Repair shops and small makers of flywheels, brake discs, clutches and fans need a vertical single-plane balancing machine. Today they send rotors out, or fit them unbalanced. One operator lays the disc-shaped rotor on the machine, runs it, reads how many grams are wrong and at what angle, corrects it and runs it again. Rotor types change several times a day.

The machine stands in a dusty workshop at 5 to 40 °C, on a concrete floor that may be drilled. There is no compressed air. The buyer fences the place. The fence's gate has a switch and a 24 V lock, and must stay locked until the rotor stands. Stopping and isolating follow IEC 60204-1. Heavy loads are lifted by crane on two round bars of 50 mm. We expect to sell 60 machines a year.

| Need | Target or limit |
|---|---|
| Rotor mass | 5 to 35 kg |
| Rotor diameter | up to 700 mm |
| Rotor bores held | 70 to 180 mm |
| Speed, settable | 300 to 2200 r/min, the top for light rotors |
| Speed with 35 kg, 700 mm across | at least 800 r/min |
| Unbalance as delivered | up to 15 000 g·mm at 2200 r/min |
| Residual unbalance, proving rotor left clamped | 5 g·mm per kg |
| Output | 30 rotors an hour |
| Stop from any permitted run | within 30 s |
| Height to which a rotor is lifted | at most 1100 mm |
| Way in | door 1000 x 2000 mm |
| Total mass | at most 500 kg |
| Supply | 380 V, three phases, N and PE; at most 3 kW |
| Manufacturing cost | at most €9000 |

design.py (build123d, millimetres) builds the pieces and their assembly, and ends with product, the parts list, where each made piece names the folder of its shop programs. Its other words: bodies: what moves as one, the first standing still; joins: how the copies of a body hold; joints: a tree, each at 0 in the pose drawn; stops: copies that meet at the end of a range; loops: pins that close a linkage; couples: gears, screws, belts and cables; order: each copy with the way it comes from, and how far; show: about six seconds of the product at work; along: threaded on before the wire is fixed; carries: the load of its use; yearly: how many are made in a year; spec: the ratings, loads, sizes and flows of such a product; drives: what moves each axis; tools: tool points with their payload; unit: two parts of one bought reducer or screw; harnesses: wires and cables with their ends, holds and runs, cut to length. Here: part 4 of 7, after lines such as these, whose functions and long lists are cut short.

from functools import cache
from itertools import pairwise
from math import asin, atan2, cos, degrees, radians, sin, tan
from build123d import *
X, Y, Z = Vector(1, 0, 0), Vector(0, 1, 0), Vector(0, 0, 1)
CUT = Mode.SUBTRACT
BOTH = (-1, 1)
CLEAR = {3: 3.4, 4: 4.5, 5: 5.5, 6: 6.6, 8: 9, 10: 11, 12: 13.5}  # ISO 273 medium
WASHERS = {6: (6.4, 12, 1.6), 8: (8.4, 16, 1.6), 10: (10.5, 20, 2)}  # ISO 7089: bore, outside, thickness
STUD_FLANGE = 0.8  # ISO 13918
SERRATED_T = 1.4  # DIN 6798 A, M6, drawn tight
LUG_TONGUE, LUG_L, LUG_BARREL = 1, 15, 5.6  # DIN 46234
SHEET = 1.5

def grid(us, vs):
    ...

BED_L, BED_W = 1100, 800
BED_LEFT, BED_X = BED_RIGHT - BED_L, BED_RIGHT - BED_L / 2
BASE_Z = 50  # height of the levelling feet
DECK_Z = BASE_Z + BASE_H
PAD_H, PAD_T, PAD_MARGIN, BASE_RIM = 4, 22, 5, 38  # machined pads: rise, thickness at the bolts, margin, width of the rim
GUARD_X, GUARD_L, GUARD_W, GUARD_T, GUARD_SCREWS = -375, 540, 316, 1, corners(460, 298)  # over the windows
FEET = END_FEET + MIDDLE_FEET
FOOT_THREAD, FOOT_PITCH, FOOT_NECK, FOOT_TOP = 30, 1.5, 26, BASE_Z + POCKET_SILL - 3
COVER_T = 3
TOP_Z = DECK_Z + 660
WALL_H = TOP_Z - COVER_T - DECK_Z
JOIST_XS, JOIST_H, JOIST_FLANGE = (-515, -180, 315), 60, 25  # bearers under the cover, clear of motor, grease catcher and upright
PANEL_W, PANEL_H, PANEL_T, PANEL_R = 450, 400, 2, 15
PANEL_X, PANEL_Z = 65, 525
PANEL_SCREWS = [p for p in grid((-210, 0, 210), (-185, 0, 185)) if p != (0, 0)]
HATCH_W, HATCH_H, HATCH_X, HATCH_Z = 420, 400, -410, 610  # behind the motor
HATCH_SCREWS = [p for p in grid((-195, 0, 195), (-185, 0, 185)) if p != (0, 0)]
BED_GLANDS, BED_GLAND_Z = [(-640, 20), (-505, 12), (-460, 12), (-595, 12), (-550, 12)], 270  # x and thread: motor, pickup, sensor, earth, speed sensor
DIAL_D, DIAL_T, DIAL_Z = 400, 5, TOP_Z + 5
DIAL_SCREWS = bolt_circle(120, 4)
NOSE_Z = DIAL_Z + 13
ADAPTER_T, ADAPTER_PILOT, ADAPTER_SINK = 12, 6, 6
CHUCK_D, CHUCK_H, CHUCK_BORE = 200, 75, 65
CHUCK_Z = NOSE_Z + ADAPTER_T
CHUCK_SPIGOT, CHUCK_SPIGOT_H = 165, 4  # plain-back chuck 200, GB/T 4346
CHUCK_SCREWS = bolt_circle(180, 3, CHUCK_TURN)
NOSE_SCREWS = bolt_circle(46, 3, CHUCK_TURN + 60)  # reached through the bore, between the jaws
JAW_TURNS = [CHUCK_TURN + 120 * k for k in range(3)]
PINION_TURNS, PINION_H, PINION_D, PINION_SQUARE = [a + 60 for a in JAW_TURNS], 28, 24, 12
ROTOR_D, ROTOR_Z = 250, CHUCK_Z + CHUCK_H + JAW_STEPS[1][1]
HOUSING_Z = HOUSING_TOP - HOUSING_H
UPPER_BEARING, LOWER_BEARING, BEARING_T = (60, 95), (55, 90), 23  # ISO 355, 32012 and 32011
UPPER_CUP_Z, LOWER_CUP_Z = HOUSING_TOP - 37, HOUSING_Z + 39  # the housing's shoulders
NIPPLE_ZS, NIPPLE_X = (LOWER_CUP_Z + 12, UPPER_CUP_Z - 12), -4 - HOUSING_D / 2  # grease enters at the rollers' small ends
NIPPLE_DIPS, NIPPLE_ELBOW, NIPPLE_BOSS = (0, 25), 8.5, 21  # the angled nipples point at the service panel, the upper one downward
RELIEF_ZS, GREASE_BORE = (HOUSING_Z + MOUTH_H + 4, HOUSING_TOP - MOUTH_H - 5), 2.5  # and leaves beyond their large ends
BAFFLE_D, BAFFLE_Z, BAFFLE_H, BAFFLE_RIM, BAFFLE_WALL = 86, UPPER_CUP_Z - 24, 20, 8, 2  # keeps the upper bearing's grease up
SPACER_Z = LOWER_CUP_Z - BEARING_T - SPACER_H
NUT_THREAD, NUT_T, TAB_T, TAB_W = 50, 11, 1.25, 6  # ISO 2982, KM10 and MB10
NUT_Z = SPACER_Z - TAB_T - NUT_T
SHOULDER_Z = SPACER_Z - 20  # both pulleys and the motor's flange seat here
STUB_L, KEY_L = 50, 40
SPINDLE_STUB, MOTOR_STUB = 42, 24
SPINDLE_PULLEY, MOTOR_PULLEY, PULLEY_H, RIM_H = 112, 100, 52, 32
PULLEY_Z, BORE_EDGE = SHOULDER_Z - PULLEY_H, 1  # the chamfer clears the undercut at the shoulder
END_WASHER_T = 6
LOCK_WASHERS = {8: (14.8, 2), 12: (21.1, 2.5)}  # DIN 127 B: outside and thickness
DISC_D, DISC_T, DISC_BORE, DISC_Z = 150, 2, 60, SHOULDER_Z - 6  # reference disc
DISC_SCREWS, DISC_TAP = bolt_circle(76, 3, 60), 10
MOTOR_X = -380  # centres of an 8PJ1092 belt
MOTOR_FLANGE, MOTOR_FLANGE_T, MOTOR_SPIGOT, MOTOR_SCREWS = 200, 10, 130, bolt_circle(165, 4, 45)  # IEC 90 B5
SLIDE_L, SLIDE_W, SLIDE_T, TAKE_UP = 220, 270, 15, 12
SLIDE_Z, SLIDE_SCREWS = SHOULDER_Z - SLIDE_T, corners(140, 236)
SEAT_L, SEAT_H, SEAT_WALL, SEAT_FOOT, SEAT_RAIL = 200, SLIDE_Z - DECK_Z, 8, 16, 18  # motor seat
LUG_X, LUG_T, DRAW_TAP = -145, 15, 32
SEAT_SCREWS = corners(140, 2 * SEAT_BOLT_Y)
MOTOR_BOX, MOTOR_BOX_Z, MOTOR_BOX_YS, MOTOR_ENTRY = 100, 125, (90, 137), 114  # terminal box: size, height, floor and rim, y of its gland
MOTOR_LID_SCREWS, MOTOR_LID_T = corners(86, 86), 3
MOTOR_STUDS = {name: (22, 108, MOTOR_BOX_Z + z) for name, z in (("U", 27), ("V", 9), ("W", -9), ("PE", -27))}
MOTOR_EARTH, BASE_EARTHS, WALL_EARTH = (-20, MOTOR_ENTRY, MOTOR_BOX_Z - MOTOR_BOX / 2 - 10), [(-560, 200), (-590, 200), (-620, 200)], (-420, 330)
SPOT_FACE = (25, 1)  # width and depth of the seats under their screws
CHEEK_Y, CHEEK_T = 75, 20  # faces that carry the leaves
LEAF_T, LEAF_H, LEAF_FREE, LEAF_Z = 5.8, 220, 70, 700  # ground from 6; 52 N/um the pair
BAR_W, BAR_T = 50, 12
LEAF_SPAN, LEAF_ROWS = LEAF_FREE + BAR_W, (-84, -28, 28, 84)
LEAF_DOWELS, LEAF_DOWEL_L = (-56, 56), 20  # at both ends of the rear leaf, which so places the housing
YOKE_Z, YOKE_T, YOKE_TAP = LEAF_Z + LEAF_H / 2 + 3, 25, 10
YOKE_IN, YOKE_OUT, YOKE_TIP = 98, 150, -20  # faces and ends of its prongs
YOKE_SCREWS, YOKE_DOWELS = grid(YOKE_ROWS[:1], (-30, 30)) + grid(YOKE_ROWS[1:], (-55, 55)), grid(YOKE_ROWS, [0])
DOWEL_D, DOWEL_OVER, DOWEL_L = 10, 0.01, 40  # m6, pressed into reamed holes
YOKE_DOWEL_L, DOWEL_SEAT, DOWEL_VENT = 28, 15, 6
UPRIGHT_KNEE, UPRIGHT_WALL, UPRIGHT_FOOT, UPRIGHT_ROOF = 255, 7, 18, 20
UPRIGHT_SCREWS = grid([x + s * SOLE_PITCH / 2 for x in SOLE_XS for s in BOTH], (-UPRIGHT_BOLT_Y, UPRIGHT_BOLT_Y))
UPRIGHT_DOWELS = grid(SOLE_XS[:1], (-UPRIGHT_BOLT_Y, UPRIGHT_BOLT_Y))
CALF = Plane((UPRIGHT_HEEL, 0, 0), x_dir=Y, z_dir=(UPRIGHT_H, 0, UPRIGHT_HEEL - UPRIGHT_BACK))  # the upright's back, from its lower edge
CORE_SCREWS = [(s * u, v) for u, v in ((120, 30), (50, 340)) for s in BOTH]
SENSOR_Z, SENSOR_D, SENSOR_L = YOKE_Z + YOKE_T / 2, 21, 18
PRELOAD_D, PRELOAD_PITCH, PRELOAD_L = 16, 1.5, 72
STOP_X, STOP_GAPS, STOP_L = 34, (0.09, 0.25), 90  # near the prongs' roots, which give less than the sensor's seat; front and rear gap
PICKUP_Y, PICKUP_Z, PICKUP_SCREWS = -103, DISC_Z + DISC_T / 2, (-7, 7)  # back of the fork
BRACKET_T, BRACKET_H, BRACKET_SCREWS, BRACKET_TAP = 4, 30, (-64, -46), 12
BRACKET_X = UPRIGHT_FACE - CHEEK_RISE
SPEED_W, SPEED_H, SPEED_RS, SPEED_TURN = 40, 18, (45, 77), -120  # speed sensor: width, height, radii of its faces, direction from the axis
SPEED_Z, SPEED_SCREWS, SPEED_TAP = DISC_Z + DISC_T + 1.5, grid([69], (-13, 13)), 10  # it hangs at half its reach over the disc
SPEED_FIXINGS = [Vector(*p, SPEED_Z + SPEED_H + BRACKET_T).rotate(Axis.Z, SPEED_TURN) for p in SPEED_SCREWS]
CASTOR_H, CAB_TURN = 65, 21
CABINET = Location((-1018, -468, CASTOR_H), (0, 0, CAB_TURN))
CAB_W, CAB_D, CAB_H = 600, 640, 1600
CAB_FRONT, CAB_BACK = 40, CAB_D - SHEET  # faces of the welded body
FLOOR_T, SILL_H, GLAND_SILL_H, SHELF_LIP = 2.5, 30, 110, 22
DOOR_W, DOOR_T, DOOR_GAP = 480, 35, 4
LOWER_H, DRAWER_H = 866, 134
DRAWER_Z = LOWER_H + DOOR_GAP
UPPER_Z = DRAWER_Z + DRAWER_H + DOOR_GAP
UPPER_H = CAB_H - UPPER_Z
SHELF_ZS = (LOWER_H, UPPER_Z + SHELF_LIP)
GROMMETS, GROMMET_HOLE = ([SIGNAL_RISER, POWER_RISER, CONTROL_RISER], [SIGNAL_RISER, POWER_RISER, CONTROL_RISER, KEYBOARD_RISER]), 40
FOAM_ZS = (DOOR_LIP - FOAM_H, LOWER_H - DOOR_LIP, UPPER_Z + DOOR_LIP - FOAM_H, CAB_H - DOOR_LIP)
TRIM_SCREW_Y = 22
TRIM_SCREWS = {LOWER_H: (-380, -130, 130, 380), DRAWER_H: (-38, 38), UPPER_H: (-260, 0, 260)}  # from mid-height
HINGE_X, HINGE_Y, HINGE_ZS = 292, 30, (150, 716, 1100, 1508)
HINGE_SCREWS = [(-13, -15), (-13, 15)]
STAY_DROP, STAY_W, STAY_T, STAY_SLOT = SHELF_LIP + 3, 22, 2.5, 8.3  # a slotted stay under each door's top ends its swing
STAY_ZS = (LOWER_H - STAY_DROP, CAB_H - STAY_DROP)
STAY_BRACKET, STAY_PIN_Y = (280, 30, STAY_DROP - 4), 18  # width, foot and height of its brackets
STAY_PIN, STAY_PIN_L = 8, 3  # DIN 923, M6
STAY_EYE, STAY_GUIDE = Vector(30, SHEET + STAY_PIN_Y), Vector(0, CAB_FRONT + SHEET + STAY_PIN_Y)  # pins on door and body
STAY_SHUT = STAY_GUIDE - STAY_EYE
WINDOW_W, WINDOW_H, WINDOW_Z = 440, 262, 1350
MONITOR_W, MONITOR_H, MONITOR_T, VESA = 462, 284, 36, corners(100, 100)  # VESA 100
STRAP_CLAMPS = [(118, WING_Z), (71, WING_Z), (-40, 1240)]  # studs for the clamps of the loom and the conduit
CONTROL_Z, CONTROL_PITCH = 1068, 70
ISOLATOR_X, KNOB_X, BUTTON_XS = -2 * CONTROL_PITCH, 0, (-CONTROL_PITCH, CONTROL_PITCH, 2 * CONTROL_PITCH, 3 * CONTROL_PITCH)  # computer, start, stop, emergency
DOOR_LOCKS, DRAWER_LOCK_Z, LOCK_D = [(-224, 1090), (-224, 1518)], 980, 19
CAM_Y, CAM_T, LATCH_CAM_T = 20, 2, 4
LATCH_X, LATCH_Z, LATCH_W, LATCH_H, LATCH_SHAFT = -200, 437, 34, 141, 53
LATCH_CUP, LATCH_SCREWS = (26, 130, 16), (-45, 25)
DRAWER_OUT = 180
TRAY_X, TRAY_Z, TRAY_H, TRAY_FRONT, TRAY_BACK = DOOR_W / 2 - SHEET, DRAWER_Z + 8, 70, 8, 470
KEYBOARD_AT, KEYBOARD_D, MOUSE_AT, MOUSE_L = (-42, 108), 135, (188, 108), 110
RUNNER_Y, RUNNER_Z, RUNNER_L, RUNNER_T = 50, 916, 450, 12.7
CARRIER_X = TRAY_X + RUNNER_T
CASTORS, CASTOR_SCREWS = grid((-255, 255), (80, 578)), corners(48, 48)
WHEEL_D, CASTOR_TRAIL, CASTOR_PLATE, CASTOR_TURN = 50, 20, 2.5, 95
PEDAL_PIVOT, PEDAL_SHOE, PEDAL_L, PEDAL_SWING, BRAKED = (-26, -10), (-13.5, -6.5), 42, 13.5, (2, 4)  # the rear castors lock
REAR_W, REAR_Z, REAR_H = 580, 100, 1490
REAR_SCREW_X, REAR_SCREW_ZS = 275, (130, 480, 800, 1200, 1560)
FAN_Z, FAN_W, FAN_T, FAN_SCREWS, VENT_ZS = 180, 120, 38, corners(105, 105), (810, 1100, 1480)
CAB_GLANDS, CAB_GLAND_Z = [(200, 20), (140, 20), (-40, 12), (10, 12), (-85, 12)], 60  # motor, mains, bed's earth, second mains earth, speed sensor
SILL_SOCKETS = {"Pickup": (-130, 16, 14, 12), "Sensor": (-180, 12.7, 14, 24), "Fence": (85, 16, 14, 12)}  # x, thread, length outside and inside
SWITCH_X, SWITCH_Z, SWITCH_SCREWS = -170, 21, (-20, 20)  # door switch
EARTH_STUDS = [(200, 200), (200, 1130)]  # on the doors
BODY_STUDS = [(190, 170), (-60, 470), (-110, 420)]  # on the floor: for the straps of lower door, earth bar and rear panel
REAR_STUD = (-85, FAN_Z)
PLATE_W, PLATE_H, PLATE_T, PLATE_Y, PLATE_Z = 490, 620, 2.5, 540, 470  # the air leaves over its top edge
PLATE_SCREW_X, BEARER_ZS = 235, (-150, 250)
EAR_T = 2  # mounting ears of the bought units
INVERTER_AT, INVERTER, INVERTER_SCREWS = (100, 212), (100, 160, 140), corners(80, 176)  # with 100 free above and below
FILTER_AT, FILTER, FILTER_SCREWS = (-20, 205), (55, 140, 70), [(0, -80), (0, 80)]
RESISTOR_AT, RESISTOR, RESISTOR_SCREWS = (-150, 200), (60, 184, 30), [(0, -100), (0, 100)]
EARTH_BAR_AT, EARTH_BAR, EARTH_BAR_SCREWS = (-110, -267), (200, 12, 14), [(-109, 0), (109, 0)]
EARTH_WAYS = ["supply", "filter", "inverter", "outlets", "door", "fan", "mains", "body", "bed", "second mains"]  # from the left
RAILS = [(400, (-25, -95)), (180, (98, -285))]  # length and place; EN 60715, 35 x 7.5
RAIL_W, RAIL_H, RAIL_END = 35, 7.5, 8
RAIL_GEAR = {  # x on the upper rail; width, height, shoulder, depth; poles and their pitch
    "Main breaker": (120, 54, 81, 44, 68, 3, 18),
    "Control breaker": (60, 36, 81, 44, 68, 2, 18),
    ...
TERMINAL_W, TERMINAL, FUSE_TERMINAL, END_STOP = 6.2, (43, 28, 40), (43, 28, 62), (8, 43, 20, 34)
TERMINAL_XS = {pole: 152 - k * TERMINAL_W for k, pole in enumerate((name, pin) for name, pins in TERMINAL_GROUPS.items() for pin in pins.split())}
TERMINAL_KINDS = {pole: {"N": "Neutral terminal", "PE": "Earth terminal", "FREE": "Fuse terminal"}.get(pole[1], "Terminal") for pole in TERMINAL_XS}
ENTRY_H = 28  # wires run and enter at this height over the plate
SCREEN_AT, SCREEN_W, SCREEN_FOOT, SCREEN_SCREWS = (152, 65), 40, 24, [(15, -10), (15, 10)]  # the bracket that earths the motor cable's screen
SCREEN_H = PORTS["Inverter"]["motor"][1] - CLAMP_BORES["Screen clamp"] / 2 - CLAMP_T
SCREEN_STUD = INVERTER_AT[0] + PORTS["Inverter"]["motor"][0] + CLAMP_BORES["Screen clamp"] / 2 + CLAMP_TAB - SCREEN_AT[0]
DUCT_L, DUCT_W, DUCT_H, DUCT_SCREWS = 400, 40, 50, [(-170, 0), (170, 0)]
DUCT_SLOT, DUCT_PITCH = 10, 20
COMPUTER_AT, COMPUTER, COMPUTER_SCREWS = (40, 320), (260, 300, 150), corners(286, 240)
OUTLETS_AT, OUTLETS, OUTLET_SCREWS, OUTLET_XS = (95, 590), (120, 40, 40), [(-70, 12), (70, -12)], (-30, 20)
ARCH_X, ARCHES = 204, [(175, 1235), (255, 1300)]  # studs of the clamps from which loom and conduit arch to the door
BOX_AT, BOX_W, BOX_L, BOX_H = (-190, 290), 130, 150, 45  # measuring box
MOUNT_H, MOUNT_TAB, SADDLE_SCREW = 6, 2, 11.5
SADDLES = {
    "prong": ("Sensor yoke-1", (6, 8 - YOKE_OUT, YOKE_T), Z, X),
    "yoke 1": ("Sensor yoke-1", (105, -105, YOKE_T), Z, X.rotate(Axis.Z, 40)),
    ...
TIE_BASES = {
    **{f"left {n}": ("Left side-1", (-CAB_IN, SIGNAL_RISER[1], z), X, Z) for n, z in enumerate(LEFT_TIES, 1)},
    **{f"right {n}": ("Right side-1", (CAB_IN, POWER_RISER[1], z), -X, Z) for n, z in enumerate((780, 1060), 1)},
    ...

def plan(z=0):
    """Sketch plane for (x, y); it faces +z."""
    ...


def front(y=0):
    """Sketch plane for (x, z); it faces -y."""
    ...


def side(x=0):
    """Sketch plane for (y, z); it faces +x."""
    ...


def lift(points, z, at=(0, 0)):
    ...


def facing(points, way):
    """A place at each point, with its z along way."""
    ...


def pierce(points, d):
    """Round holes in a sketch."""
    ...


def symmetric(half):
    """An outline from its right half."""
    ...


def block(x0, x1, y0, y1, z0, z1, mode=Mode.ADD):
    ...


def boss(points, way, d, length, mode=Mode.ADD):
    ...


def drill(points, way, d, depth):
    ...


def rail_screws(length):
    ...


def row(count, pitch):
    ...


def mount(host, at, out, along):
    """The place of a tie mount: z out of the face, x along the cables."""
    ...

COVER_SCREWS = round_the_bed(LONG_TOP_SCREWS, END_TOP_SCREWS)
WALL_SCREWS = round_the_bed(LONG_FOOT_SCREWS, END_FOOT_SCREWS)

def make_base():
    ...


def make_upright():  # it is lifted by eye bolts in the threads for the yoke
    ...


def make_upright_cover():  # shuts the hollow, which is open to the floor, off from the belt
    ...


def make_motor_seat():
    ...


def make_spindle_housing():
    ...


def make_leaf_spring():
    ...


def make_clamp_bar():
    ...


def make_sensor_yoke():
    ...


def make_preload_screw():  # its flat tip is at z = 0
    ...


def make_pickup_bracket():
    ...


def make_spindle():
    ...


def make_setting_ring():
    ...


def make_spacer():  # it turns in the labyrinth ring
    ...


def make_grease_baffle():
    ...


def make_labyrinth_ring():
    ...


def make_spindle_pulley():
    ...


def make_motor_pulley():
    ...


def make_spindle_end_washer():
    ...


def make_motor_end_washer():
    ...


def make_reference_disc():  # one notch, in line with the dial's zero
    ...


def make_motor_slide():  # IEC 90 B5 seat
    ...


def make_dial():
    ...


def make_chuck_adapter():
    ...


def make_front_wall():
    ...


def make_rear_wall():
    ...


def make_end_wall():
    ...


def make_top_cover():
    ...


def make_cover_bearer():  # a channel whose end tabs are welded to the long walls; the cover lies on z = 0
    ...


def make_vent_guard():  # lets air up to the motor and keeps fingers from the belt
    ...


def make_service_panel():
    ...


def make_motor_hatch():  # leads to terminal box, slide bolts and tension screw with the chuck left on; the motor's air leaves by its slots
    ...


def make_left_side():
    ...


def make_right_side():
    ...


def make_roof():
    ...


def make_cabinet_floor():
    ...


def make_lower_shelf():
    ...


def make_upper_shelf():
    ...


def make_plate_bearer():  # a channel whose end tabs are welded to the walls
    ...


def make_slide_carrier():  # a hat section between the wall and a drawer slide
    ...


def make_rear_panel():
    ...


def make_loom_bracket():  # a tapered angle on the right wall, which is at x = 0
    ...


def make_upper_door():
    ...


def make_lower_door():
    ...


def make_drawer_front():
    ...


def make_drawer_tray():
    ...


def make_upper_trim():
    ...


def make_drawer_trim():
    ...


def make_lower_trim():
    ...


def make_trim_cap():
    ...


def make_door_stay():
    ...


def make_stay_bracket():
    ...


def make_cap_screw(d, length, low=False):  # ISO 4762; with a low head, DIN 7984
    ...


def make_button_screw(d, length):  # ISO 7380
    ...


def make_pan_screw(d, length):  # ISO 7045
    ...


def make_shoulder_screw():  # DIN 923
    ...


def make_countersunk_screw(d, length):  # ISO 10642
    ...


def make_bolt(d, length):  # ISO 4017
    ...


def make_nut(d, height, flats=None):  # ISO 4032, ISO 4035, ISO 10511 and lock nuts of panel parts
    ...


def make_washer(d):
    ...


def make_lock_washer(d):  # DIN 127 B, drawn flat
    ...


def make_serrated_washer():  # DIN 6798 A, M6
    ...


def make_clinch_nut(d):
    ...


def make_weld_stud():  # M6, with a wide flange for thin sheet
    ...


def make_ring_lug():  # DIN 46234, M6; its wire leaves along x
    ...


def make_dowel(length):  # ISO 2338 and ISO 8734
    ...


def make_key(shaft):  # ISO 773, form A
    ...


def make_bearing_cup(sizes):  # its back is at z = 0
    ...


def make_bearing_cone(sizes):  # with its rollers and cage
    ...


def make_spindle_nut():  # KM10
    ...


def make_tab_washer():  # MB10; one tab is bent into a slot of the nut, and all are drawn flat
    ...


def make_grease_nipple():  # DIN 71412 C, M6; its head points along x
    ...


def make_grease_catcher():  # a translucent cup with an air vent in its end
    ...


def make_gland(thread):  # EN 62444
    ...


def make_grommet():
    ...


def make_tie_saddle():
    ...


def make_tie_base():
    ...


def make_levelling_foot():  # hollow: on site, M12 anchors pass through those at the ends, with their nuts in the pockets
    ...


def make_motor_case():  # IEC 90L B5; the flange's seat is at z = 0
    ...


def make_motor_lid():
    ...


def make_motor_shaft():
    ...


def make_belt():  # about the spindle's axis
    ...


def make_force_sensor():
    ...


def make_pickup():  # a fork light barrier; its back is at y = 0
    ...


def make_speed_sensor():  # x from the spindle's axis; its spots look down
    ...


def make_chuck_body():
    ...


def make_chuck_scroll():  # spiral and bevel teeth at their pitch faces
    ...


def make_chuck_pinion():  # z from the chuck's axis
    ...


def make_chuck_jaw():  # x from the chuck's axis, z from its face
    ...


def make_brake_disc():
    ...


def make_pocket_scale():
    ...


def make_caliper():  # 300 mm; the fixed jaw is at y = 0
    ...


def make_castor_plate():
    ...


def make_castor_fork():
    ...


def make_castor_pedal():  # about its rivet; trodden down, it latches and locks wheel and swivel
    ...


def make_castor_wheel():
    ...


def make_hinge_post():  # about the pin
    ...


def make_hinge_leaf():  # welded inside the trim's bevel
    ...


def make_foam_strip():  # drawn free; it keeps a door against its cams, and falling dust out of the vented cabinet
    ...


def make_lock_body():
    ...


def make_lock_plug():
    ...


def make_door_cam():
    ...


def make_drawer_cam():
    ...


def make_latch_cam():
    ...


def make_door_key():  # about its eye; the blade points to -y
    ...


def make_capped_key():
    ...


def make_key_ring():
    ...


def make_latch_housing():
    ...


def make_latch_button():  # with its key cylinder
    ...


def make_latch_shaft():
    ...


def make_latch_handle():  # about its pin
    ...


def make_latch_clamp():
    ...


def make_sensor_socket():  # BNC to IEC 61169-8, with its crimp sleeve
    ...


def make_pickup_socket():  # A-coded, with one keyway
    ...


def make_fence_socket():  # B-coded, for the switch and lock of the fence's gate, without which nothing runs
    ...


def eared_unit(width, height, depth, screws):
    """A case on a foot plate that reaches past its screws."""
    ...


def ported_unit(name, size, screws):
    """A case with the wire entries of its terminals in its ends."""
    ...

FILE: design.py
def make_inverter():
    width, height, depth = INVERTER
    with BuildPart() as inverter:
        ported_unit("Inverter", INVERTER, INVERTER_SCREWS)
        block(-32, 32, 5, 70, depth, depth + 6)  # keypad, with its display and keys
        block(-26, 26, 46, 64, depth + 5, depth + 6, CUT)
        with BuildSketch(plan(depth + 6)):
            with Locations(*grid(row(3, 19), (16, 31))):
                RectangleRounded(14, 9, 2)
        extrude(amount=1.5)
        block(-width / 2, width / 2, -21, -20, depth - 1, depth, CUT)  # seam of the terminals' cover
        with BuildSketch(front()):  # air passages of its heat sink
            with Locations((0, 12)):
                with GridLocations(8, 0, 8, 1):
                    Rectangle(5, 16)
        extrude(amount=height / 2, both=True, mode=CUT)
    return inverter.part


def make_line_filter():
    with BuildPart() as case:
        ported_unit("Line filter", FILTER, FILTER_SCREWS)
    return case.part


def make_braking_resistor():
    width, height, depth = RESISTOR
    with BuildPart() as resistor:
        add(eared_unit(*RESISTOR, RESISTOR_SCREWS))
        with BuildSketch(plan(depth)):  # cooling ribs
            with GridLocations(6, 0, 9, 1):
                Rectangle(3, height)
        extrude(amount=-3, mode=CUT)
    return resistor.part


def make_earth_bar():
    with BuildPart() as bar:
        add(eared_unit(*EARTH_BAR, EARTH_BAR_SCREWS))
        drill([(x, -EARTH_BAR[1] / 2, EARTH_BAR[2] / 2) for x in row(len(EARTH_WAYS), DUCT_PITCH)], Y, 5.5, EARTH_BAR[1])
        boss([(x, 0, EARTH_BAR[2]) for x in row(len(EARTH_WAYS), DUCT_PITCH)], Z, 7, 3)  # heads of its clamping screws
    return bar.part


def make_din_rail(length):
    with BuildPart() as rail:
        with BuildSketch(side()):
            Polygon(*symmetric([(13.5, 0), (13.5, RAIL_H - 1), (RAIL_W / 2, RAIL_H - 1), (RAIL_W / 2, RAIL_H), (12.5, RAIL_H), (12.5, 1)]), align=None)
        extrude(amount=length / 2, both=True)
        drill(lift(rail_screws(length), 0), Z, CLEAR[4], 1)
    return rail.part


@cache
def make_rail_unit(width, height, shoulder, depth, poles=0, pitch=0, toggle=False):  # clips over the rail, whose face is at z = 0
    lip, nose, entry = RAIL_W / 2, min(22.5, height / 2 - 10), min(pitch - 1.5, 6)
    with BuildPart() as unit:
        with BuildSketch(side()):
            Polygon(*symmetric([(lip, 0), (lip, -1), (lip - 0.6, -1), (lip, -4), (height / 2, -4), (height / 2, shoulder), (nose, shoulder), (nose, depth)]), align=None)
        extrude(amount=width / 2, both=True)
        for s in BOTH if poles else ():  # wire entries, and the wells of their screws
            drill([(x, s * height / 2, ENTRY_H - RAIL_H) for x in row(poles, pitch)], -s * Y, entry, 9)
            drill([(x, s * (height / 2 - 5), shoulder) for x in row(poles, pitch)], -Z, entry, 4)
        if toggle:
            block(3 - width / 2, width / 2 - 3, 4, 11, depth, depth + 9)
    return unit.part


@cache
def make_duct(*mouths):  # slotted; fingers are broken out where another duct meets it
    half = DUCT_W / 2
    with BuildPart() as duct:
        with BuildSketch(side()):
            Polygon(*symmetric([(half, 0), (half, DUCT_H - 6), (half - 1.6, DUCT_H - 5), (half - 1.6, DUCT_H - 2), (half - 1, DUCT_H - 2), (half - 1, DUCT_H), (half - 2.8, DUCT_H), (half - 2.8, EAR_T)]), align=None)
        extrude(amount=DUCT_L / 2, both=True)
        with BuildSketch(front()):
            with Locations((0, DUCT_H / 2 + 10)):
                with GridLocations(DUCT_PITCH, 0, DUCT_L // DUCT_PITCH - 1, 1):
                    Rectangle(DUCT_SLOT, DUCT_H)
        extrude(amount=half, both=True, mode=CUT)
        for x in mouths:
            block(x - half - 5, x + half + 5, 0, half, 10, DUCT_H, CUT)
        drill(lift(DUCT_SCREWS, 0), Z, CLEAR[4], EAR_T)
    return duct.part


@cache
def make_duct_lid():
    half = DUCT_W / 2
    with BuildPart() as lid:
        with BuildSketch(side()):
            Polygon(*symmetric([(half - 1, 0), (half - 1, -2), (half - 1.5, -2), (half - 1, -4.5), (half, -4.5), (half, 1.2)]), align=None)
        extrude(amount=DUCT_L / 2, both=True)
    return lid.part


def make_fan_frame():
    with BuildPart() as frame:
        with BuildSketch():
            RectangleRounded(FAN_W, FAN_W, 6)
            Circle(FAN_W / 2 - 3, mode=CUT)
            pierce(FAN_SCREWS, 4)
        extrude(amount=FAN_T)
        with BuildSketch(plan(FAN_T)):
            Circle(25)
            Rectangle(FAN_W - 2, 6)
            Rectangle(6, FAN_W - 2)
        extrude(amount=-4)
        boss([(0, 0, FAN_T)], -Z, 8, 28)
    return frame.part


def make_fan_rotor():
    with BuildPart() as rotor:
        boss([(0, 0, 4)], Z, 50, FAN_T - 8.1)
        with Locations((0, 0, 18)):
            with PolarLocations(37, 5):
                Box(34, 30, 1.5, rotation=(40, 0, 0))
        drill([(0, 0, FAN_T)], -Z, 8.06, 28.1)
    return rotor.part


def make_fan_filter():
    with BuildPart() as guard:
        with BuildSketch():
            RectangleRounded(FAN_W + 5, FAN_W + 5, 6)
            pierce(FAN_SCREWS, CLEAR[4])
            with GridLocations(48, 8, 2, 12):
                Rectangle(44, 5, mode=CUT)
        extrude(amount=8)
    return guard.part


def make_fan_guard():
    with BuildPart() as guard:
        with BuildSketch():
            RectangleRounded(FAN_W, FAN_W, 6)
            for r in range(FAN_W // 2 - 4, 20, -7):
                Circle(r, mode=CUT)
                Circle(r - 5)
            Rectangle(FAN_W, 3)
            Rectangle(3, FAN_W)
            pierce(FAN_SCREWS, CLEAR[4])
        extrude(amount=EAR_T)
    return guard.part


def make_door_switch():
    with BuildPart() as switch:
        block(-27, 27, -7, 7, 0, 12)
        drill([(x, 0, 0) for x in SWITCH_SCREWS], Z, CLEAR[4], 12)
    return switch.part


def make_door_magnet():
    with BuildPart() as magnet:
        block(-14, 14, -7, 7, -20, 0)
    return magnet.part


# ---- Places
def on_door(x, z, y=0, turn=0):
    """On a face of the cabinet that looks forward."""
    return CABINET * Location((x, y, z), (90, 0, turn))


def in_cabinet(points, way):
    return [CABINET * place for place in facing(points, way)]


def spot(place, x=0, y=0, z=0):
    return (place * Pos(x, y, z)).position


def heading(place, way):
    return spot(place, *way) - place.position


def cab(x, y, z):
    return spot(CABINET, x, y, z)


def trims(z, y=0):
    return [CABINET * Location((s * DOOR_W / 2, y, z), (0, 90 - 90 * s, 0)) for s in BOTH]


def on_rail(rail, x):
    return PLATE * Pos(x, RAILS[rail][1][1], RAIL_H)


def terminal_places(kind):
    return [on_rail(1, x) for pole, x in TERMINAL_XS.items() if TERMINAL_KINDS[pole] == kind]


OVER = Rot(180, 0, 0)
RIGHT, BACK = X.rotate(Axis.Z, CAB_TURN), Y.rotate(Axis.Z, CAB_TURN)  # of the cabinet
PLATE = on_door(0, PLATE_Z, PLATE_Y)
DRAWER = CABINET * Pos(0, -DRAWER_OUT, 0)
BOX = CABINET * Pos(*BOX_AT, SHELF_ZS[1])
SOCKETS = {name: CABINET * Location((x, CAB_BACK, CAB_GLAND_Z), (-90, 0, 0)) for name, (x, *sizes) in SILL_SOCKETS.items()}
STRAP = on_door(0, WINDOW_Z, SHEET) * OVER
FAN = on_door(0, FAN_Z, CAB_BACK)
LATCH = on_door(LATCH_X, LATCH_Z)
LATCH_PIN = LATCH * Pos(0, LATCH_SHAFT - 4, 5.4)
ISOLATOR = on_door(ISOLATOR_X, CONTROL_Z)
KNOB = on_door(KNOB_X, CONTROL_Z)
BUTTONS = [on_door(x, CONTROL_Z) for x in BUTTON_XS]
LOCKS = [on_door(x, z) for x, z in DOOR_LOCKS] + [on_door(0, DRAWER_LOCK_Z, -DRAWER_OUT)]
FIRST_RING = LOCKS[0] * Pos(0, -12.05, 23)
SECOND_RING = FIRST_RING * Rot(0, 0, 25) * Pos(0, -9.1, 0) * Rot(0, 0, -25) * Pos(0, -10.5, 0)
FRONTS = [(0, 0, LOWER_H), (-DRAWER_OUT, DRAWER_Z, DRAWER_H), (0, UPPER_Z, UPPER_H)]  # y, z, height: lower door, drawer, upper door
TRIM_FIXINGS = [(s, y + TRIM_SCREW_Y, z + h / 2 + dz) for y, z, h in FRONTS for s in BOTH for dz in TRIM_SCREWS[h]]
CASTOR_PLACES = [CABINET * Location((x, y, 0), (0, 0, CASTOR_TURN)) for x, y in CASTORS]
STAY_PINS = [CABINET * Pos(pin + z * Z) for z in STAY_ZS for pin in (STAY_EYE, STAY_GUIDE)]
AXLE = Pos(0, -CASTOR_TRAIL, WHEEL_D / 2 - CASTOR_H)
PEDALS = [CASTOR_PLACES[n - 1] * Pos(0, *PEDAL_PIVOT) for n in BRAKED]
CASTOR_FIXINGS = [p[:2] for at in CASTORS for p in lift(CASTOR_SCREWS, 0, at)]
RUNNERS = [Location((s * CARRIER_X, RUNNER_Y, RUNNER_Z), (0, 90 - 90 * s, 0)) for s in BOTH]
REAR_FIXINGS = grid((-REAR_SCREW_X, REAR_SCREW_X), REAR_SCREW_ZS)
PANEL_FIXINGS = [(PANEL_X + x, PANEL_Z + z) for x, z in PANEL_SCREWS]
HATCH_FIXINGS = [(HATCH_X + x, HATCH_Z + z) for x, z in HATCH_SCREWS]
BRACKET_SEATS = facing([(BRACKET_X - BRACKET_T, y, PICKUP_Z) for y in BRACKET_SCREWS], -X)
SPEED_SENSOR = Location((0, 0, SPEED_Z), (0, 0, SPEED_TURN))
BARS = grid(BOTH, (0, LEAF_SPAN))
MOTOR = Pos(MOTOR_X, 0, 0)
GLAND_PLACES = [(thread, facing([(x, BED_W / 2, BED_GLAND_Z)], Y)[0], SHEET) for x, thread in BED_GLANDS]
GLAND_PLACES += [(thread, in_cabinet([(x, CAB_BACK, CAB_GLAND_Z)], Y)[0], FLOOR_T) for x, thread in CAB_GLANDS]
EARTH_POINTS = in_cabinet([(x, SHEET, z) for x, z in EARTH_STUDS], Y) + in_cabinet(lift(BODY_STUDS, FLOOR_T), Z)
EARTH_POINTS += [on_door(*REAR_STUD, CAB_BACK), *facing([(WALL_EARTH[0], BED_W / 2 - SHEET, WALL_EARTH[1])], -Y)]
MOTOR_CASE = MOTOR * Pos(0, 0, SHOULDER_Z)
MOTOR_LID = MOTOR_CASE * Location((0, MOTOR_BOX_YS[1], MOTOR_BOX_Z), (-90, 0, 0))
MOTOR_GLAND = MOTOR_CASE * Location((-MOTOR_BOX / 2, MOTOR_ENTRY, MOTOR_BOX_Z), (0, -90, 0))
EARTH_SCREWS = [MOTOR_CASE * Pos(MOTOR_EARTH) * OVER, *[Pos(*at, DECK_Z) for at in BASE_EARTHS]]
EARTH_SEATS = [*[p * Pos(0, 0, STUD_FLANGE) for p in EARTH_POINTS], *EARTH_SCREWS]
LUGS = [Plane(spot(p, z=SERRATED_T), x_dir=way, z_dir=heading(p, Z)).location for p, way in zip(EARTH_SEATS, (-Z, Z, -RIGHT, BACK, BACK, -Z, -X, Y, X, Y, Y))]
HOSTS = {"Base-1": Pos(0, 0, BASE_Z), "Upright-1": Pos(0, 0, DECK_Z), "Sensor yoke-1": Pos(0, 0, YOKE_Z), "End wall-1": Pos(BED_LEFT, 0, DECK_Z)}
MOUNTS = {name: HOSTS.get(site[0], CABINET) * mount(*site) for name, site in {**SADDLES, **TIE_BASES}.items()}
COMPUTER_CASE, OUTLET_STRIP = (CABINET * Pos(*at, SHELF_ZS[1]) for at in (COMPUTER_AT, OUTLETS_AT))
CLAMP_SEATS = [*[((ARCH_X, y, z), -Z, PLATE_T) for y, z in ARCHES], *[((x, MONITOR_T + 2 * SHEET, z), way, SHEET) for (x, z), way in zip(STRAP_CLAMPS, (-Z, -Z, -X))]]
CLAMPS = {name: (CABINET * Plane(at, x_dir=way, z_dir=Y).location, t)
          for name, (at, way, t) in zip(("Loom clamp-1", "Conduit clamp-1", "Loom clamp-2", "Conduit clamp-2", "Conduit clamp-3"), CLAMP_SEATS)}
CLAMPS["Screen clamp-1"] = PLATE * Pos(SCREEN_AT) * Location((SCREEN_STUD, 0, SCREEN_H), (0, 0, -90)), PLATE_T
CAM_SEATS = [p * Pos(0, 0, -CAM_Y - CAM_T) for p in LOCKS] + [LATCH * Pos(0, LATCH_SHAFT, -CAM_Y - LATCH_CAM_T)]
DRAW_SEAT = MOTOR * Location((LUG_X, 0, SLIDE_Z + SLIDE_T / 2), (0, -90, 0))
KEYBOARD, MOUSE = (DRAWER * Pos(*at, TRAY_Z + SHEET) for at in (KEYBOARD_AT, MOUSE_AT))

if __name__ == "__main__":
    end_wall, cover_bearer, leaf_spring, clamp_bar, trim_cap = make_end_wall(), make_cover_bearer(), make_leaf_spring(), make_clamp_bar(), make_trim_cap()
    lower_trim, drawer_trim, upper_trim = make_lower_trim(), make_drawer_trim(), make_upper_trim()
    plate_bearer, slide_carrier, door_stay, stay_bracket, loom_bracket = make_plate_bearer(), make_slide_carrier(), make_door_stay(), make_stay_bracket(), make_loom_bracket()
    rail_gear = {name: on_rail(0, x) * make_rail_unit(*sizes, toggle="breaker" in name) for name, (x, *sizes) in RAIL_GEAR.items()}
    terminal = make_rail_unit(TERMINAL_W - 0.1, *TERMINAL, 1, TERMINAL_W)
    assembly = Compound(children=[
        HOSTS["Base-1"] * make_base(),  # Base-1
        *[Pos(p) * make_levelling_foot() for p in lift(FEET, 0)],  # Levelling foot
        *[p * make_nut(FOOT_THREAD, 15) for p in facing(lift(FEET, BASE_Z), -Z)],  # Foot nut
        Pos(GUARD_X, 0, DECK_Z - PAD_H) * make_vent_guard(),  # Vent guard-1
        *[Pos(p) * make_button_screw(6, 12) for p in lift(GUARD_SCREWS, DECK_Z - PAD_H + GUARD_T, (GUARD_X, 0))],  # Guard screw
        HOSTS["Upright-1"] * make_upright(),  # Upright-1
        *[Pos(p) * make_dowel(DOWEL_L) for p in lift(UPRIGHT_DOWELS, DECK_Z - DOWEL_L / 2)],  # Upright dowel
        *[Pos(p) * make_cap_screw(12, 40) for p in lift(UPRIGHT_SCREWS, DECK_Z + UPRIGHT_FOOT - SPOT_FACE[1])],  # Upright screw
        HOSTS["Upright-1"] * CALF.location * make_upright_cover(),  # Upright cover-1
        *[HOSTS["Upright-1"] * CALF.location * Pos(p) * make_button_screw(4, 8) for p in lift(CORE_SCREWS, GUARD_T)],  # Upright cover screw
        Pos(MOTOR_X, 0, DECK_Z) * make_motor_seat(),  # Motor seat-1
        *[Pos(p) * make_cap_screw(12, 40) for p in lift(SEAT_SCREWS, DECK_Z + SEAT_FOOT - SPOT_FACE[1], (MOTOR_X, 0))],  # Seat screw

        Pos(0, 0, HOUSING_Z) * make_spindle_housing(),  # Spindle housing-1
        *[Plane((NIPPLE_X, 0, z), x_dir=-Y.rotate(Axis.X, dip), z_dir=-X).location * make_grease_nipple() for z, dip in zip(NIPPLE_ZS, NIPPLE_DIPS)],  # Grease nipple
        *[p * make_grease_catcher() for p in facing([(NIPPLE_X, 0, z) for z in RELIEF_ZS], -X)],  # Grease catcher
        Pos(0, 0, BAFFLE_Z) * make_grease_baffle(),  # Grease baffle-1
        Pos(0, 0, NOSE_Z) * make_spindle(),  # Spindle-1

        Pos(0, 0, UPPER_CUP_Z) * make_bearing_cup(UPPER_BEARING),  # Upper bearing outer ring-1
        Pos(0, 0, UPPER_CUP_Z) * make_bearing_cone(UPPER_BEARING),  # Upper bearing inner ring-1
        Pos(0, 0, LOWER_CUP_Z) * make_setting_ring(),  # Setting ring-1
        Pos(0, 0, LOWER_CUP_Z) * OVER * make_bearing_cup(LOWER_BEARING),  # Lower bearing outer ring-1
        Pos(0, 0, LOWER_CUP_Z) * OVER * make_bearing_cone(LOWER_BEARING),  # Lower bearing inner ring-1
        Pos(0, 0, SPACER_Z) * make_spacer(),  # Spacer-1
        Pos(0, 0, HOUSING_Z) * make_labyrinth_ring(),  # Labyrinth ring-1
        Pos(0, 0, SPACER_Z - TAB_T) * make_tab_washer(),  # Tab washer-1
        Pos(0, 0, NUT_Z) * make_spindle_nut(),  # Spindle nut-1
        Pos(0, 0, SHOULDER_Z - STUB_L / 2) * make_key(SPINDLE_STUB),  # Spindle key-1
        Pos(0, 0, PULLEY_Z) * make_spindle_pulley(),  # Spindle pulley-1
        Pos(0, 0, DISC_Z) * make_reference_disc(),  # Reference disc-1
        *[Pos(p) * make_button_screw(4, 10) for p in lift(DISC_SCREWS, DISC_Z + DISC_T)],  # Disc screw
        Pos(0, 0, PULLEY_Z) * OVER * make_spindle_end_washer(),  # Spindle end washer-1
        Pos(0, 0, PULLEY_Z - END_WASHER_T) * OVER * make_lock_washer(12),  # Spindle lock washer-1
        Pos(0, 0, PULLEY_Z - END_WASHER_T - LOCK_WASHERS[12][1]) * OVER * make_bolt(12, 30),  # Spindle end screw-1
        Pos(0, 0, DIAL_Z) * make_dial(),  # Dial-1
        *[Pos(p) * make_button_screw(5, 16) for p in lift(DIAL_SCREWS, DIAL_Z + DIAL_T)],  # Dial screw
        Pos(0, 0, NOSE_Z) * make_chuck_adapter(),  # Chuck adapter-1
        *[Pos(p) * make_cap_screw(10, 40) for p in lift(NOSE_SCREWS, CHUCK_Z + CHUCK_SPIGOT_H)],  # Adapter screw
        Pos(0, 0, CHUCK_Z) * make_chuck_body(),  # Chuck body-1
        Pos(0, 0, CHUCK_Z) * make_chuck_scroll(),  # Chuck scroll-1
        *[Location((0, 0, CHUCK_Z + PINION_H), (0, 0, a)) * Rot(0, 90, 0) * make_chuck_pinion() for a in PINION_TURNS],  # Chuck pinion
        *[Location((0, 0, CHUCK_Z + CHUCK_H), (0, 0, a)) * make_chuck_jaw() for a in JAW_TURNS],  # Chuck jaw
        *[p * make_cap_screw(10, 25, low=True) for p in facing(lift(CHUCK_SCREWS, NOSE_Z + ADAPTER_SINK), -Z)],  # Chuck screw
        Pos(0, 0, ROTOR_Z) * make_brake_disc(),  # Brake disc-1

        *[Location((LEAF_SPAN / 2, s * CHEEK_Y, LEAF_Z), (-90 * s, 0, 0)) * leaf_spring for s in BOTH],  # Leaf spring
        *[p * make_dowel(LEAF_DOWEL_L) for p in facing([(x, CHEEK_Y - DOWEL_SEAT, LEAF_Z + z) for x, z in grid((0, LEAF_SPAN), LEAF_DOWELS)], Y)],  # Leaf dowel
        *[Location((x, s * (CHEEK_Y + LEAF_T), LEAF_Z), (-90 * s, 0, 0)) * clamp_bar for s, x in BARS],  # Clamp bar
        *[p * make_cap_screw(12, 35) for s, x in BARS for p in facing([(x, s * (CHEEK_Y + LEAF_T + BAR_T), LEAF_Z + z) for z in LEAF_ROWS], s * Y)],  # Leaf screw
        HOSTS["Sensor yoke-1"] * make_sensor_yoke(),  # Sensor yoke-1
        *[Pos(p) * make_cap_screw(12, 45) for p in lift(YOKE_SCREWS, YOKE_Z + YOKE_T)],  # Yoke screw
        *[Pos(p) * make_dowel(YOKE_DOWEL_L) for p in lift(YOKE_DOWELS, YOKE_Z - YOKE_DOWEL_L / 2)],  # Yoke dowel
        Location((0, -CHEEK_Y, SENSOR_Z), (90, 0, 0)) * make_force_sensor(),  # Force sensor-1
        Location((0, -CHEEK_Y - SENSOR_L, SENSOR_Z), (90, 0, 0)) * make_preload_screw(),  # Preload screw-1
        Location((0, -YOKE_OUT, SENSOR_Z), (90, 0, 0)) * make_nut(PRELOAD_D, 8),  # Preload nut-1
        *[Location((STOP_X, s * (CHEEK_Y + gap + STOP_L), SENSOR_Z), (-90 * s, 0, 0)) * make_bolt(10, STOP_L) for s, gap in zip(BOTH, STOP_GAPS)],  # Stop screw
        *[Location((STOP_X, s * YOKE_OUT, SENSOR_Z), (-90 * s, 0, 0)) * make_nut(10, 5) for s in BOTH],  # Stop nut
        Pos(0, PICKUP_Y, PICKUP_Z) * make_pickup_bracket(),  # Pickup bracket-1
        Pos(0, PICKUP_Y, PICKUP_Z) * make_pickup(),  # Pickup-1
        *[p * make_cap_screw(4, 12) for p in facing([(0, PICKUP_Y - BRACKET_T, PICKUP_Z + z) for z in PICKUP_SCREWS], -Y)],  # Pickup screw
        SPEED_SENSOR * make_speed_sensor(),  # Speed sensor-1
        *[Pos(p) * make_cap_screw(4, 12) for p in SPEED_FIXINGS],  # Speed sensor screw
        *[p * make_washer(6) for p in BRACKET_SEATS],  # Bracket washer
        *[p * Pos(0, 0, WASHERS[6][2]) * make_bolt(6, 16) for p in BRACKET_SEATS],  # Bracket screw
        *[MOUNTS[name] * make_tie_saddle() for name in SADDLES],  # Tie saddle
        *[MOUNTS[name] * Pos(SADDLE_SCREW, 0, MOUNT_TAB) * make_button_screw(4, 10) for name in SADDLES],  # Saddle screw

        MOTOR * Pos(0, 0, SLIDE_Z) * make_motor_slide(),  # Motor slide-1
        *[MOTOR * Pos(p) * make_washer(10) for p in lift(SLIDE_SCREWS, SHOULDER_Z)],  # Slide washer
        *[MOTOR * Pos(p) * make_bolt(10, 35) for p in lift(SLIDE_SCREWS, SHOULDER_Z + WASHERS[10][2])],  # Slide bolt
        DRAW_SEAT * make_washer(8),  # Tension washer-1
        DRAW_SEAT * Pos(0, 0, WASHERS[8][2]) * make_bolt(8, 55),  # Tension screw-1
        MOTOR_CASE * make_motor_case(),  # Motor case-1
        MOTOR_CASE * make_motor_shaft(),  # Motor shaft-1
        *[MOTOR_CASE * p * make_nut(4, 3.2) for p in facing(MOTOR_STUDS.values(), Y)],  # Motor terminal nut
        MOTOR_LID * make_motor_lid(),  # Motor lid-1
        *[MOTOR_LID * Pos(p) * make_button_screw(4, 10) for p in lift(MOTOR_LID_SCREWS, MOTOR_LID_T)],  # Motor lid screw
        MOTOR_GLAND * make_gland(20),  # Motor gland-1
        *[MOTOR * Pos(p) * make_washer(10) for p in lift(MOTOR_SCREWS, SHOULDER_Z + MOTOR_FLANGE_T)],  # Motor washer
        *[MOTOR * Pos(p) * make_bolt(10, 25) for p in lift(MOTOR_SCREWS, SHOULDER_Z + MOTOR_FLANGE_T + WASHERS[10][2])],  # Motor bolt
        MOTOR * Pos(0, 0, SHOULDER_Z - STUB_L / 2) * make_key(MOTOR_STUB),  # Motor key-1
        MOTOR * Pos(0, 0, PULLEY_Z) * make_motor_pulley(),  # Motor pulley-1
        MOTOR * Pos(0, 0, PULLEY_Z) * OVER * make_motor_end_washer(),  # Motor end washer-1
        MOTOR * Pos(0, 0, PULLEY_Z - END_WASHER_T) * OVER * make_lock_washer(8),  # Motor lock washer-1
        MOTOR * Pos(0, 0, PULLEY_Z - END_WASHER_T - LOCK_WASHERS[8][1]) * OVER * make_bolt(8, 25),  # Motor end screw-1
        Pos(0, 0, PULLEY_Z + RIM_H / 2) * make_belt(),  # Belt-1

        Pos(BED_X, -BED_W / 2, DECK_Z) * make_front_wall(),  # Front wall-1
        Pos(BED_X, BED_W / 2, DECK_Z) * make_rear_wall(),  # Rear wall-1
        *[Location((BED_X + s * BED_L / 2, 0, DECK_Z), (0, 0, 90 + 90 * s)) * end_wall for s in BOTH],  # End wall
        *[Pos(x, 0, TOP_Z - COVER_T) * cover_bearer for x in JOIST_XS],  # Cover bearer
        *[Pos(p) * make_button_screw(6, 12) for p in lift(WALL_SCREWS, DECK_Z + SHEET)],  # Wall screw
        *[p * make_clinch_nut(4) for p in facing(lift(COVER_SCREWS, DECK_Z + WALL_H - SHEET), -Z)],  # Cover nut
        Pos(0, 0, TOP_Z - COVER_T) * make_top_cover(),  # Top cover-1
        *[Pos(p) * make_countersunk_screw(4, 8) for p in lift(COVER_SCREWS, TOP_Z)],  # Cover screw
        *[p * make_clinch_nut(5) for p in facing([(x, SHEET - BED_W / 2, z) for x, z in PANEL_FIXINGS], Y)],  # Panel nut
        Location((PANEL_X, -BED_W / 2, PANEL_Z), (90, 0, 0)) * make_service_panel(),  # Service panel-1
        *[p * make_pan_screw(5, 8) for p in facing([(x, -BED_W / 2 - PANEL_T, z) for x, z in PANEL_FIXINGS], -Y)],  # Panel screw
        *[p * make_clinch_nut(5) for p in facing([(x, BED_W / 2 - SHEET, z) for x, z in HATCH_FIXINGS], -Y)],  # Hatch nut
        Location((HATCH_X, BED_W / 2 + SHEET, HATCH_Z), (90, 0, 0)) * make_motor_hatch(),  # Motor hatch-1
        *[p * make_pan_screw(5, 8) for p in facing([(x, BED_W / 2 + SHEET, z) for x, z in HATCH_FIXINGS], Y)],  # Hatch screw
        *[p * make_gland(20) for thread, p, t in GLAND_PLACES if thread == 20],  # Power gland
        *[p * Pos(0, 0, -t) * OVER * make_nut(20, 5, 26) for thread, p, t in GLAND_PLACES if thread == 20],  # Power gland nut
        *[p * make_gland(12) for thread, p, t in GLAND_PLACES if thread == 12],  # Signal gland
        *[p * Pos(0, 0, -t) * OVER * make_nut(12, 5, 17) for thread, p, t in GLAND_PLACES if thread == 12],  # Signal gland nut
        Location((-566, -238, TOP_Z), (0, 0, 6)) * make_pocket_scale(),  # Pocket scale-1
        Location((-430, 85, TOP_Z), (0, 0, 2)) * make_caliper(),  # Caliper-1

        CABINET * make_cabinet_floor(),  # Cabinet floor-1
        CABINET * Pos(-CAB_W / 2, 0, 0) * make_left_side(),  # Left side-1
        CABINET * Pos(CAB_W / 2, 0, 0) * make_right_side(),  # Right side-1
        CABINET * Pos(0, 0, CAB_H) * make_roof(),  # Roof-1
        CABINET * Pos(0, 0, SHELF_ZS[0]) * make_lower_shelf(),  # Lower shelf-1
        CABINET * Pos(0, 0, SHELF_ZS[1]) * make_upper_shelf(),  # Upper shelf-1
        *[CABINET * Pos(0, PLATE_Y + PLATE_T, PLATE_Z + z) * plate_bearer for z in BEARER_ZS],  # Plate bearer
        *[CABINET * p * slide_carrier for p in RUNNERS],  # Slide carrier
        *[CABINET * Pos(p) * make_grommet() for z, holes in zip(SHELF_ZS, GROMMETS) for p in lift(holes, z)],  # Grommet
        *[MOUNTS[name] * make_tie_base() for name in TIE_BASES],  # Tie base
        *[CABINET * Pos(0, CAB_FRONT, z) * make_foam_strip() for z in FOAM_ZS],  # Door seal
        *[CABINET * Pos(p) * make_castor_plate() for p in CASTORS],  # Castor plate
        *[p * make_castor_fork() for p in CASTOR_PLACES],  # Castor fork
        *[p * AXLE * make_castor_wheel() for p in CASTOR_PLACES],  # Castor wheel
        *[p * make_castor_pedal() for p in PEDALS],  # Castor pedal
        *[p * make_clinch_nut(6) for p in in_cabinet(lift(CASTOR_FIXINGS, FLOOR_T), Z)],  # Castor nut
        *[p * make_button_screw(6, 12) for p in in_cabinet(lift(CASTOR_FIXINGS, -CASTOR_PLATE), -Z)],  # Castor screw
        SOCKETS["Sensor"] * make_sensor_socket(),  # Sensor socket-1
        SOCKETS["Sensor"] * Pos(0, 0, -FLOOR_T) * OVER * make_nut(SILL_SOCKETS["Sensor"][1], 3, 16),  # Sensor socket nut-1
        SOCKETS["Pickup"] * make_pickup_socket(),  # Pickup socket-1
        SOCKETS["Pickup"] * Pos(0, 0, -FLOOR_T) * OVER * make_nut(SILL_SOCKETS["Pickup"][1], 3, 19),  # Pickup socket nut-1
        SOCKETS["Fence"] * make_fence_socket(),  # Fence socket-1
        SOCKETS["Fence"] * Pos(0, 0, -FLOOR_T) * OVER * make_nut(SILL_SOCKETS["Fence"][1], 3, 19),  # Fence socket nut-1
        on_door(0, REAR_Z, CAB_D) * make_rear_panel(),  # Rear panel-1
        *[on_door(x, z, CAB_BACK - SHEET) * make_clinch_nut(5) for x, z in REAR_FIXINGS],  # Rear nut
        *[on_door(x, z, CAB_D) * OVER * make_pan_screw(5, 8) for x, z in REAR_FIXINGS],  # Rear screw
        FAN * make_fan_frame(),  # Fan frame-1
        FAN * make_fan_rotor(),  # Fan rotor-1
        FAN * Pos(0, 0, -SHEET) * OVER * make_fan_filter(),  # Fan filter-1
        *[FAN * p * make_pan_screw(4, 20) for p in facing(lift(FAN_SCREWS, -SHEET - 8), -Z)],  # Fan screw
        FAN * Pos(0, 0, FAN_T) * make_fan_guard(),  # Fan guard-1
        *[FAN * Pos(p) * make_pan_screw(4, 8) for p in lift(FAN_SCREWS, FAN_T + EAR_T)],  # Fan guard screw
        *[p * make_weld_stud() for p in EARTH_POINTS],  # Earth stud
        *[p * make_serrated_washer() for p in EARTH_SEATS],  # Earth washer
        *[p * make_ring_lug() for p in LUGS],  # Ring lug
        *[p * Pos(0, 0, LUG_TONGUE) * make_nut(6, 5.2) for p in LUGS[:len(EARTH_POINTS)]],  # Earth nut
        *[p * Pos(0, 0, LUG_TONGUE) * make_button_screw(6, 12) for p in LUGS[len(EARTH_POINTS):]],  # Earth screw

        CABINET * make_lower_door(),  # Lower door-1
        DRAWER * Pos(0, 0, DRAWER_Z) * make_drawer_front(),  # Drawer front-1
        CABINET * Pos(0, 0, UPPER_Z) * make_upper_door(),  # Upper door-1
        *[p * lower_trim for p in trims(LOWER_H / 2)],  # Lower trim
        *[p * drawer_trim for p in trims(DRAWER_Z + DRAWER_H / 2, -DRAWER_OUT)],  # Drawer trim
        *[p * upper_trim for p in trims(UPPER_Z + UPPER_H / 2)],  # Upper trim
        *[Pos(0, 0, s * (h - SHEET) / 2) * p * trim_cap for y, z, h in FRONTS for p in trims(z + h / 2, y) for s in BOTH],  # Trim cap
        *[CABINET * Location((s * (DOOR_W / 2 + SHEET), y, z), (0, 90 * s, 0)) * make_clinch_nut(4) for s, y, z in TRIM_FIXINGS],  # Trim nut
        *[CABINET * Location((s * (TRAY_X - SHEET * (TRAY_Z < z < TRAY_Z + TRAY_H)), y, z), (0, -90 * s, 0)) * make_button_screw(4, 8) for s, y, z in TRIM_FIXINGS],  # Trim screw
        *[CABINET * Pos(HINGE_X, HINGE_Y, z) * make_hinge_post() for z in HINGE_ZS],  # Hinge post
        *[CABINET * Pos(HINGE_X, HINGE_Y, z) * make_hinge_leaf() for z in HINGE_ZS],  # Hinge leaf
        *[on_door(HINGE_X + x, level + z, CAB_FRONT + SHEET) * OVER * make_button_screw(5, 10) for level in HINGE_ZS for x, z in HINGE_SCREWS],  # Hinge screw
        *[p * Pos(0, -STAY_PIN_Y, 0) * stay_bracket for p in STAY_PINS],  # Stay bracket
        *[p * Location((0, 0, -(STAY_PIN_L + STAY_T) / 2), (0, 0, X.get_angle(STAY_SHUT))) * door_stay for p in STAY_PINS[::2]],  # Door stay
        *[p * OVER * make_shoulder_screw() for p in STAY_PINS],  # Stay screw
        *[p * Pos(0, 0, STAY_T) * make_nut(6, 6) for p in STAY_PINS],  # Stay nut
        *[p * make_lock_body() for p in LOCKS],  # Lock body
        *[p * make_lock_plug() for p in LOCKS],  # Lock plug
        *[p * Pos(0, 0, -SHEET) * OVER * Rot(0, 0, 30) * make_nut(LOCK_D, 4, 22) for p in LOCKS],  # Lock nut
        *[p * Pos(0, 0, -CAM_Y) * make_door_cam() for p in LOCKS[:2]],  # Door cam
        LOCKS[2] * Location((0, 0, -CAM_Y), (0, 0, -90)) * make_drawer_cam(),  # Drawer cam-1
        *[p * OVER * make_pan_screw(5, 8) for p in CAM_SEATS],  # Cam screw
        LOCKS[0] * Location((0, 0, 23), (90, 90, 0)) * make_capped_key(),  # Capped key-1
        FIRST_RING * Rot(0, 0, -20) * Pos(0, -10.5, 0) * Rot(0, 0, 12) * Location((0, -1.25, 0), (0, 90, 0)) * make_capped_key(),  # Capped key-2
        *[p * make_key_ring() for p in (FIRST_RING, SECOND_RING * Rot(0, 90, 0))],  # Key ring
        *[SECOND_RING * Rot(8 * s, 0, 0) * Pos(0, -10.5, 0) * Rot(0, 0, 14 + 12 * s) * Pos(0, -1.5, 0) * make_door_key() for s in BOTH],  # Door key
        LATCH * make_latch_housing(),  # Latch housing-1
        LATCH * make_latch_button(),  # Latch cylinder-1
        LATCH * Pos(0, LATCH_SHAFT, 0) * make_latch_shaft(),  # Latch shaft-1
        LATCH_PIN * make_latch_handle(),  # Latch handle-1
        LATCH * make_latch_clamp(),  # Latch clamp-1
        *[LATCH * Pos(0, y, -LATCH_CUP[2] - SHEET) * OVER * make_pan_screw(4, 8) for y in LATCH_SCREWS],  # Latch screw
        LATCH * Pos(0, LATCH_SHAFT, -CAM_Y) * make_latch_cam(),  # Latch cam-1
        on_door(SWITCH_X, SWITCH_Z, CAB_FRONT) * make_door_switch(),  # Door switch-1
        *[on_door(SWITCH_X + x, SWITCH_Z, CAB_FRONT + FLOOR_T) * OVER * make_clinch_nut(4) for x in SWITCH_SCREWS],  # Switch nut
        *[on_door(SWITCH_X + x, SWITCH_Z, CAB_FRONT - 12) * make_pan_screw(4, 20) for x in SWITCH_SCREWS],  # Switch screw
        on_door(SWITCH_X, SWITCH_Z, SHEET) * make_door_magnet(),  # Door magnet-1

        DRAWER * Pos(0, 0, TRAY_Z) * make_drawer_tray(),  # Drawer tray-1
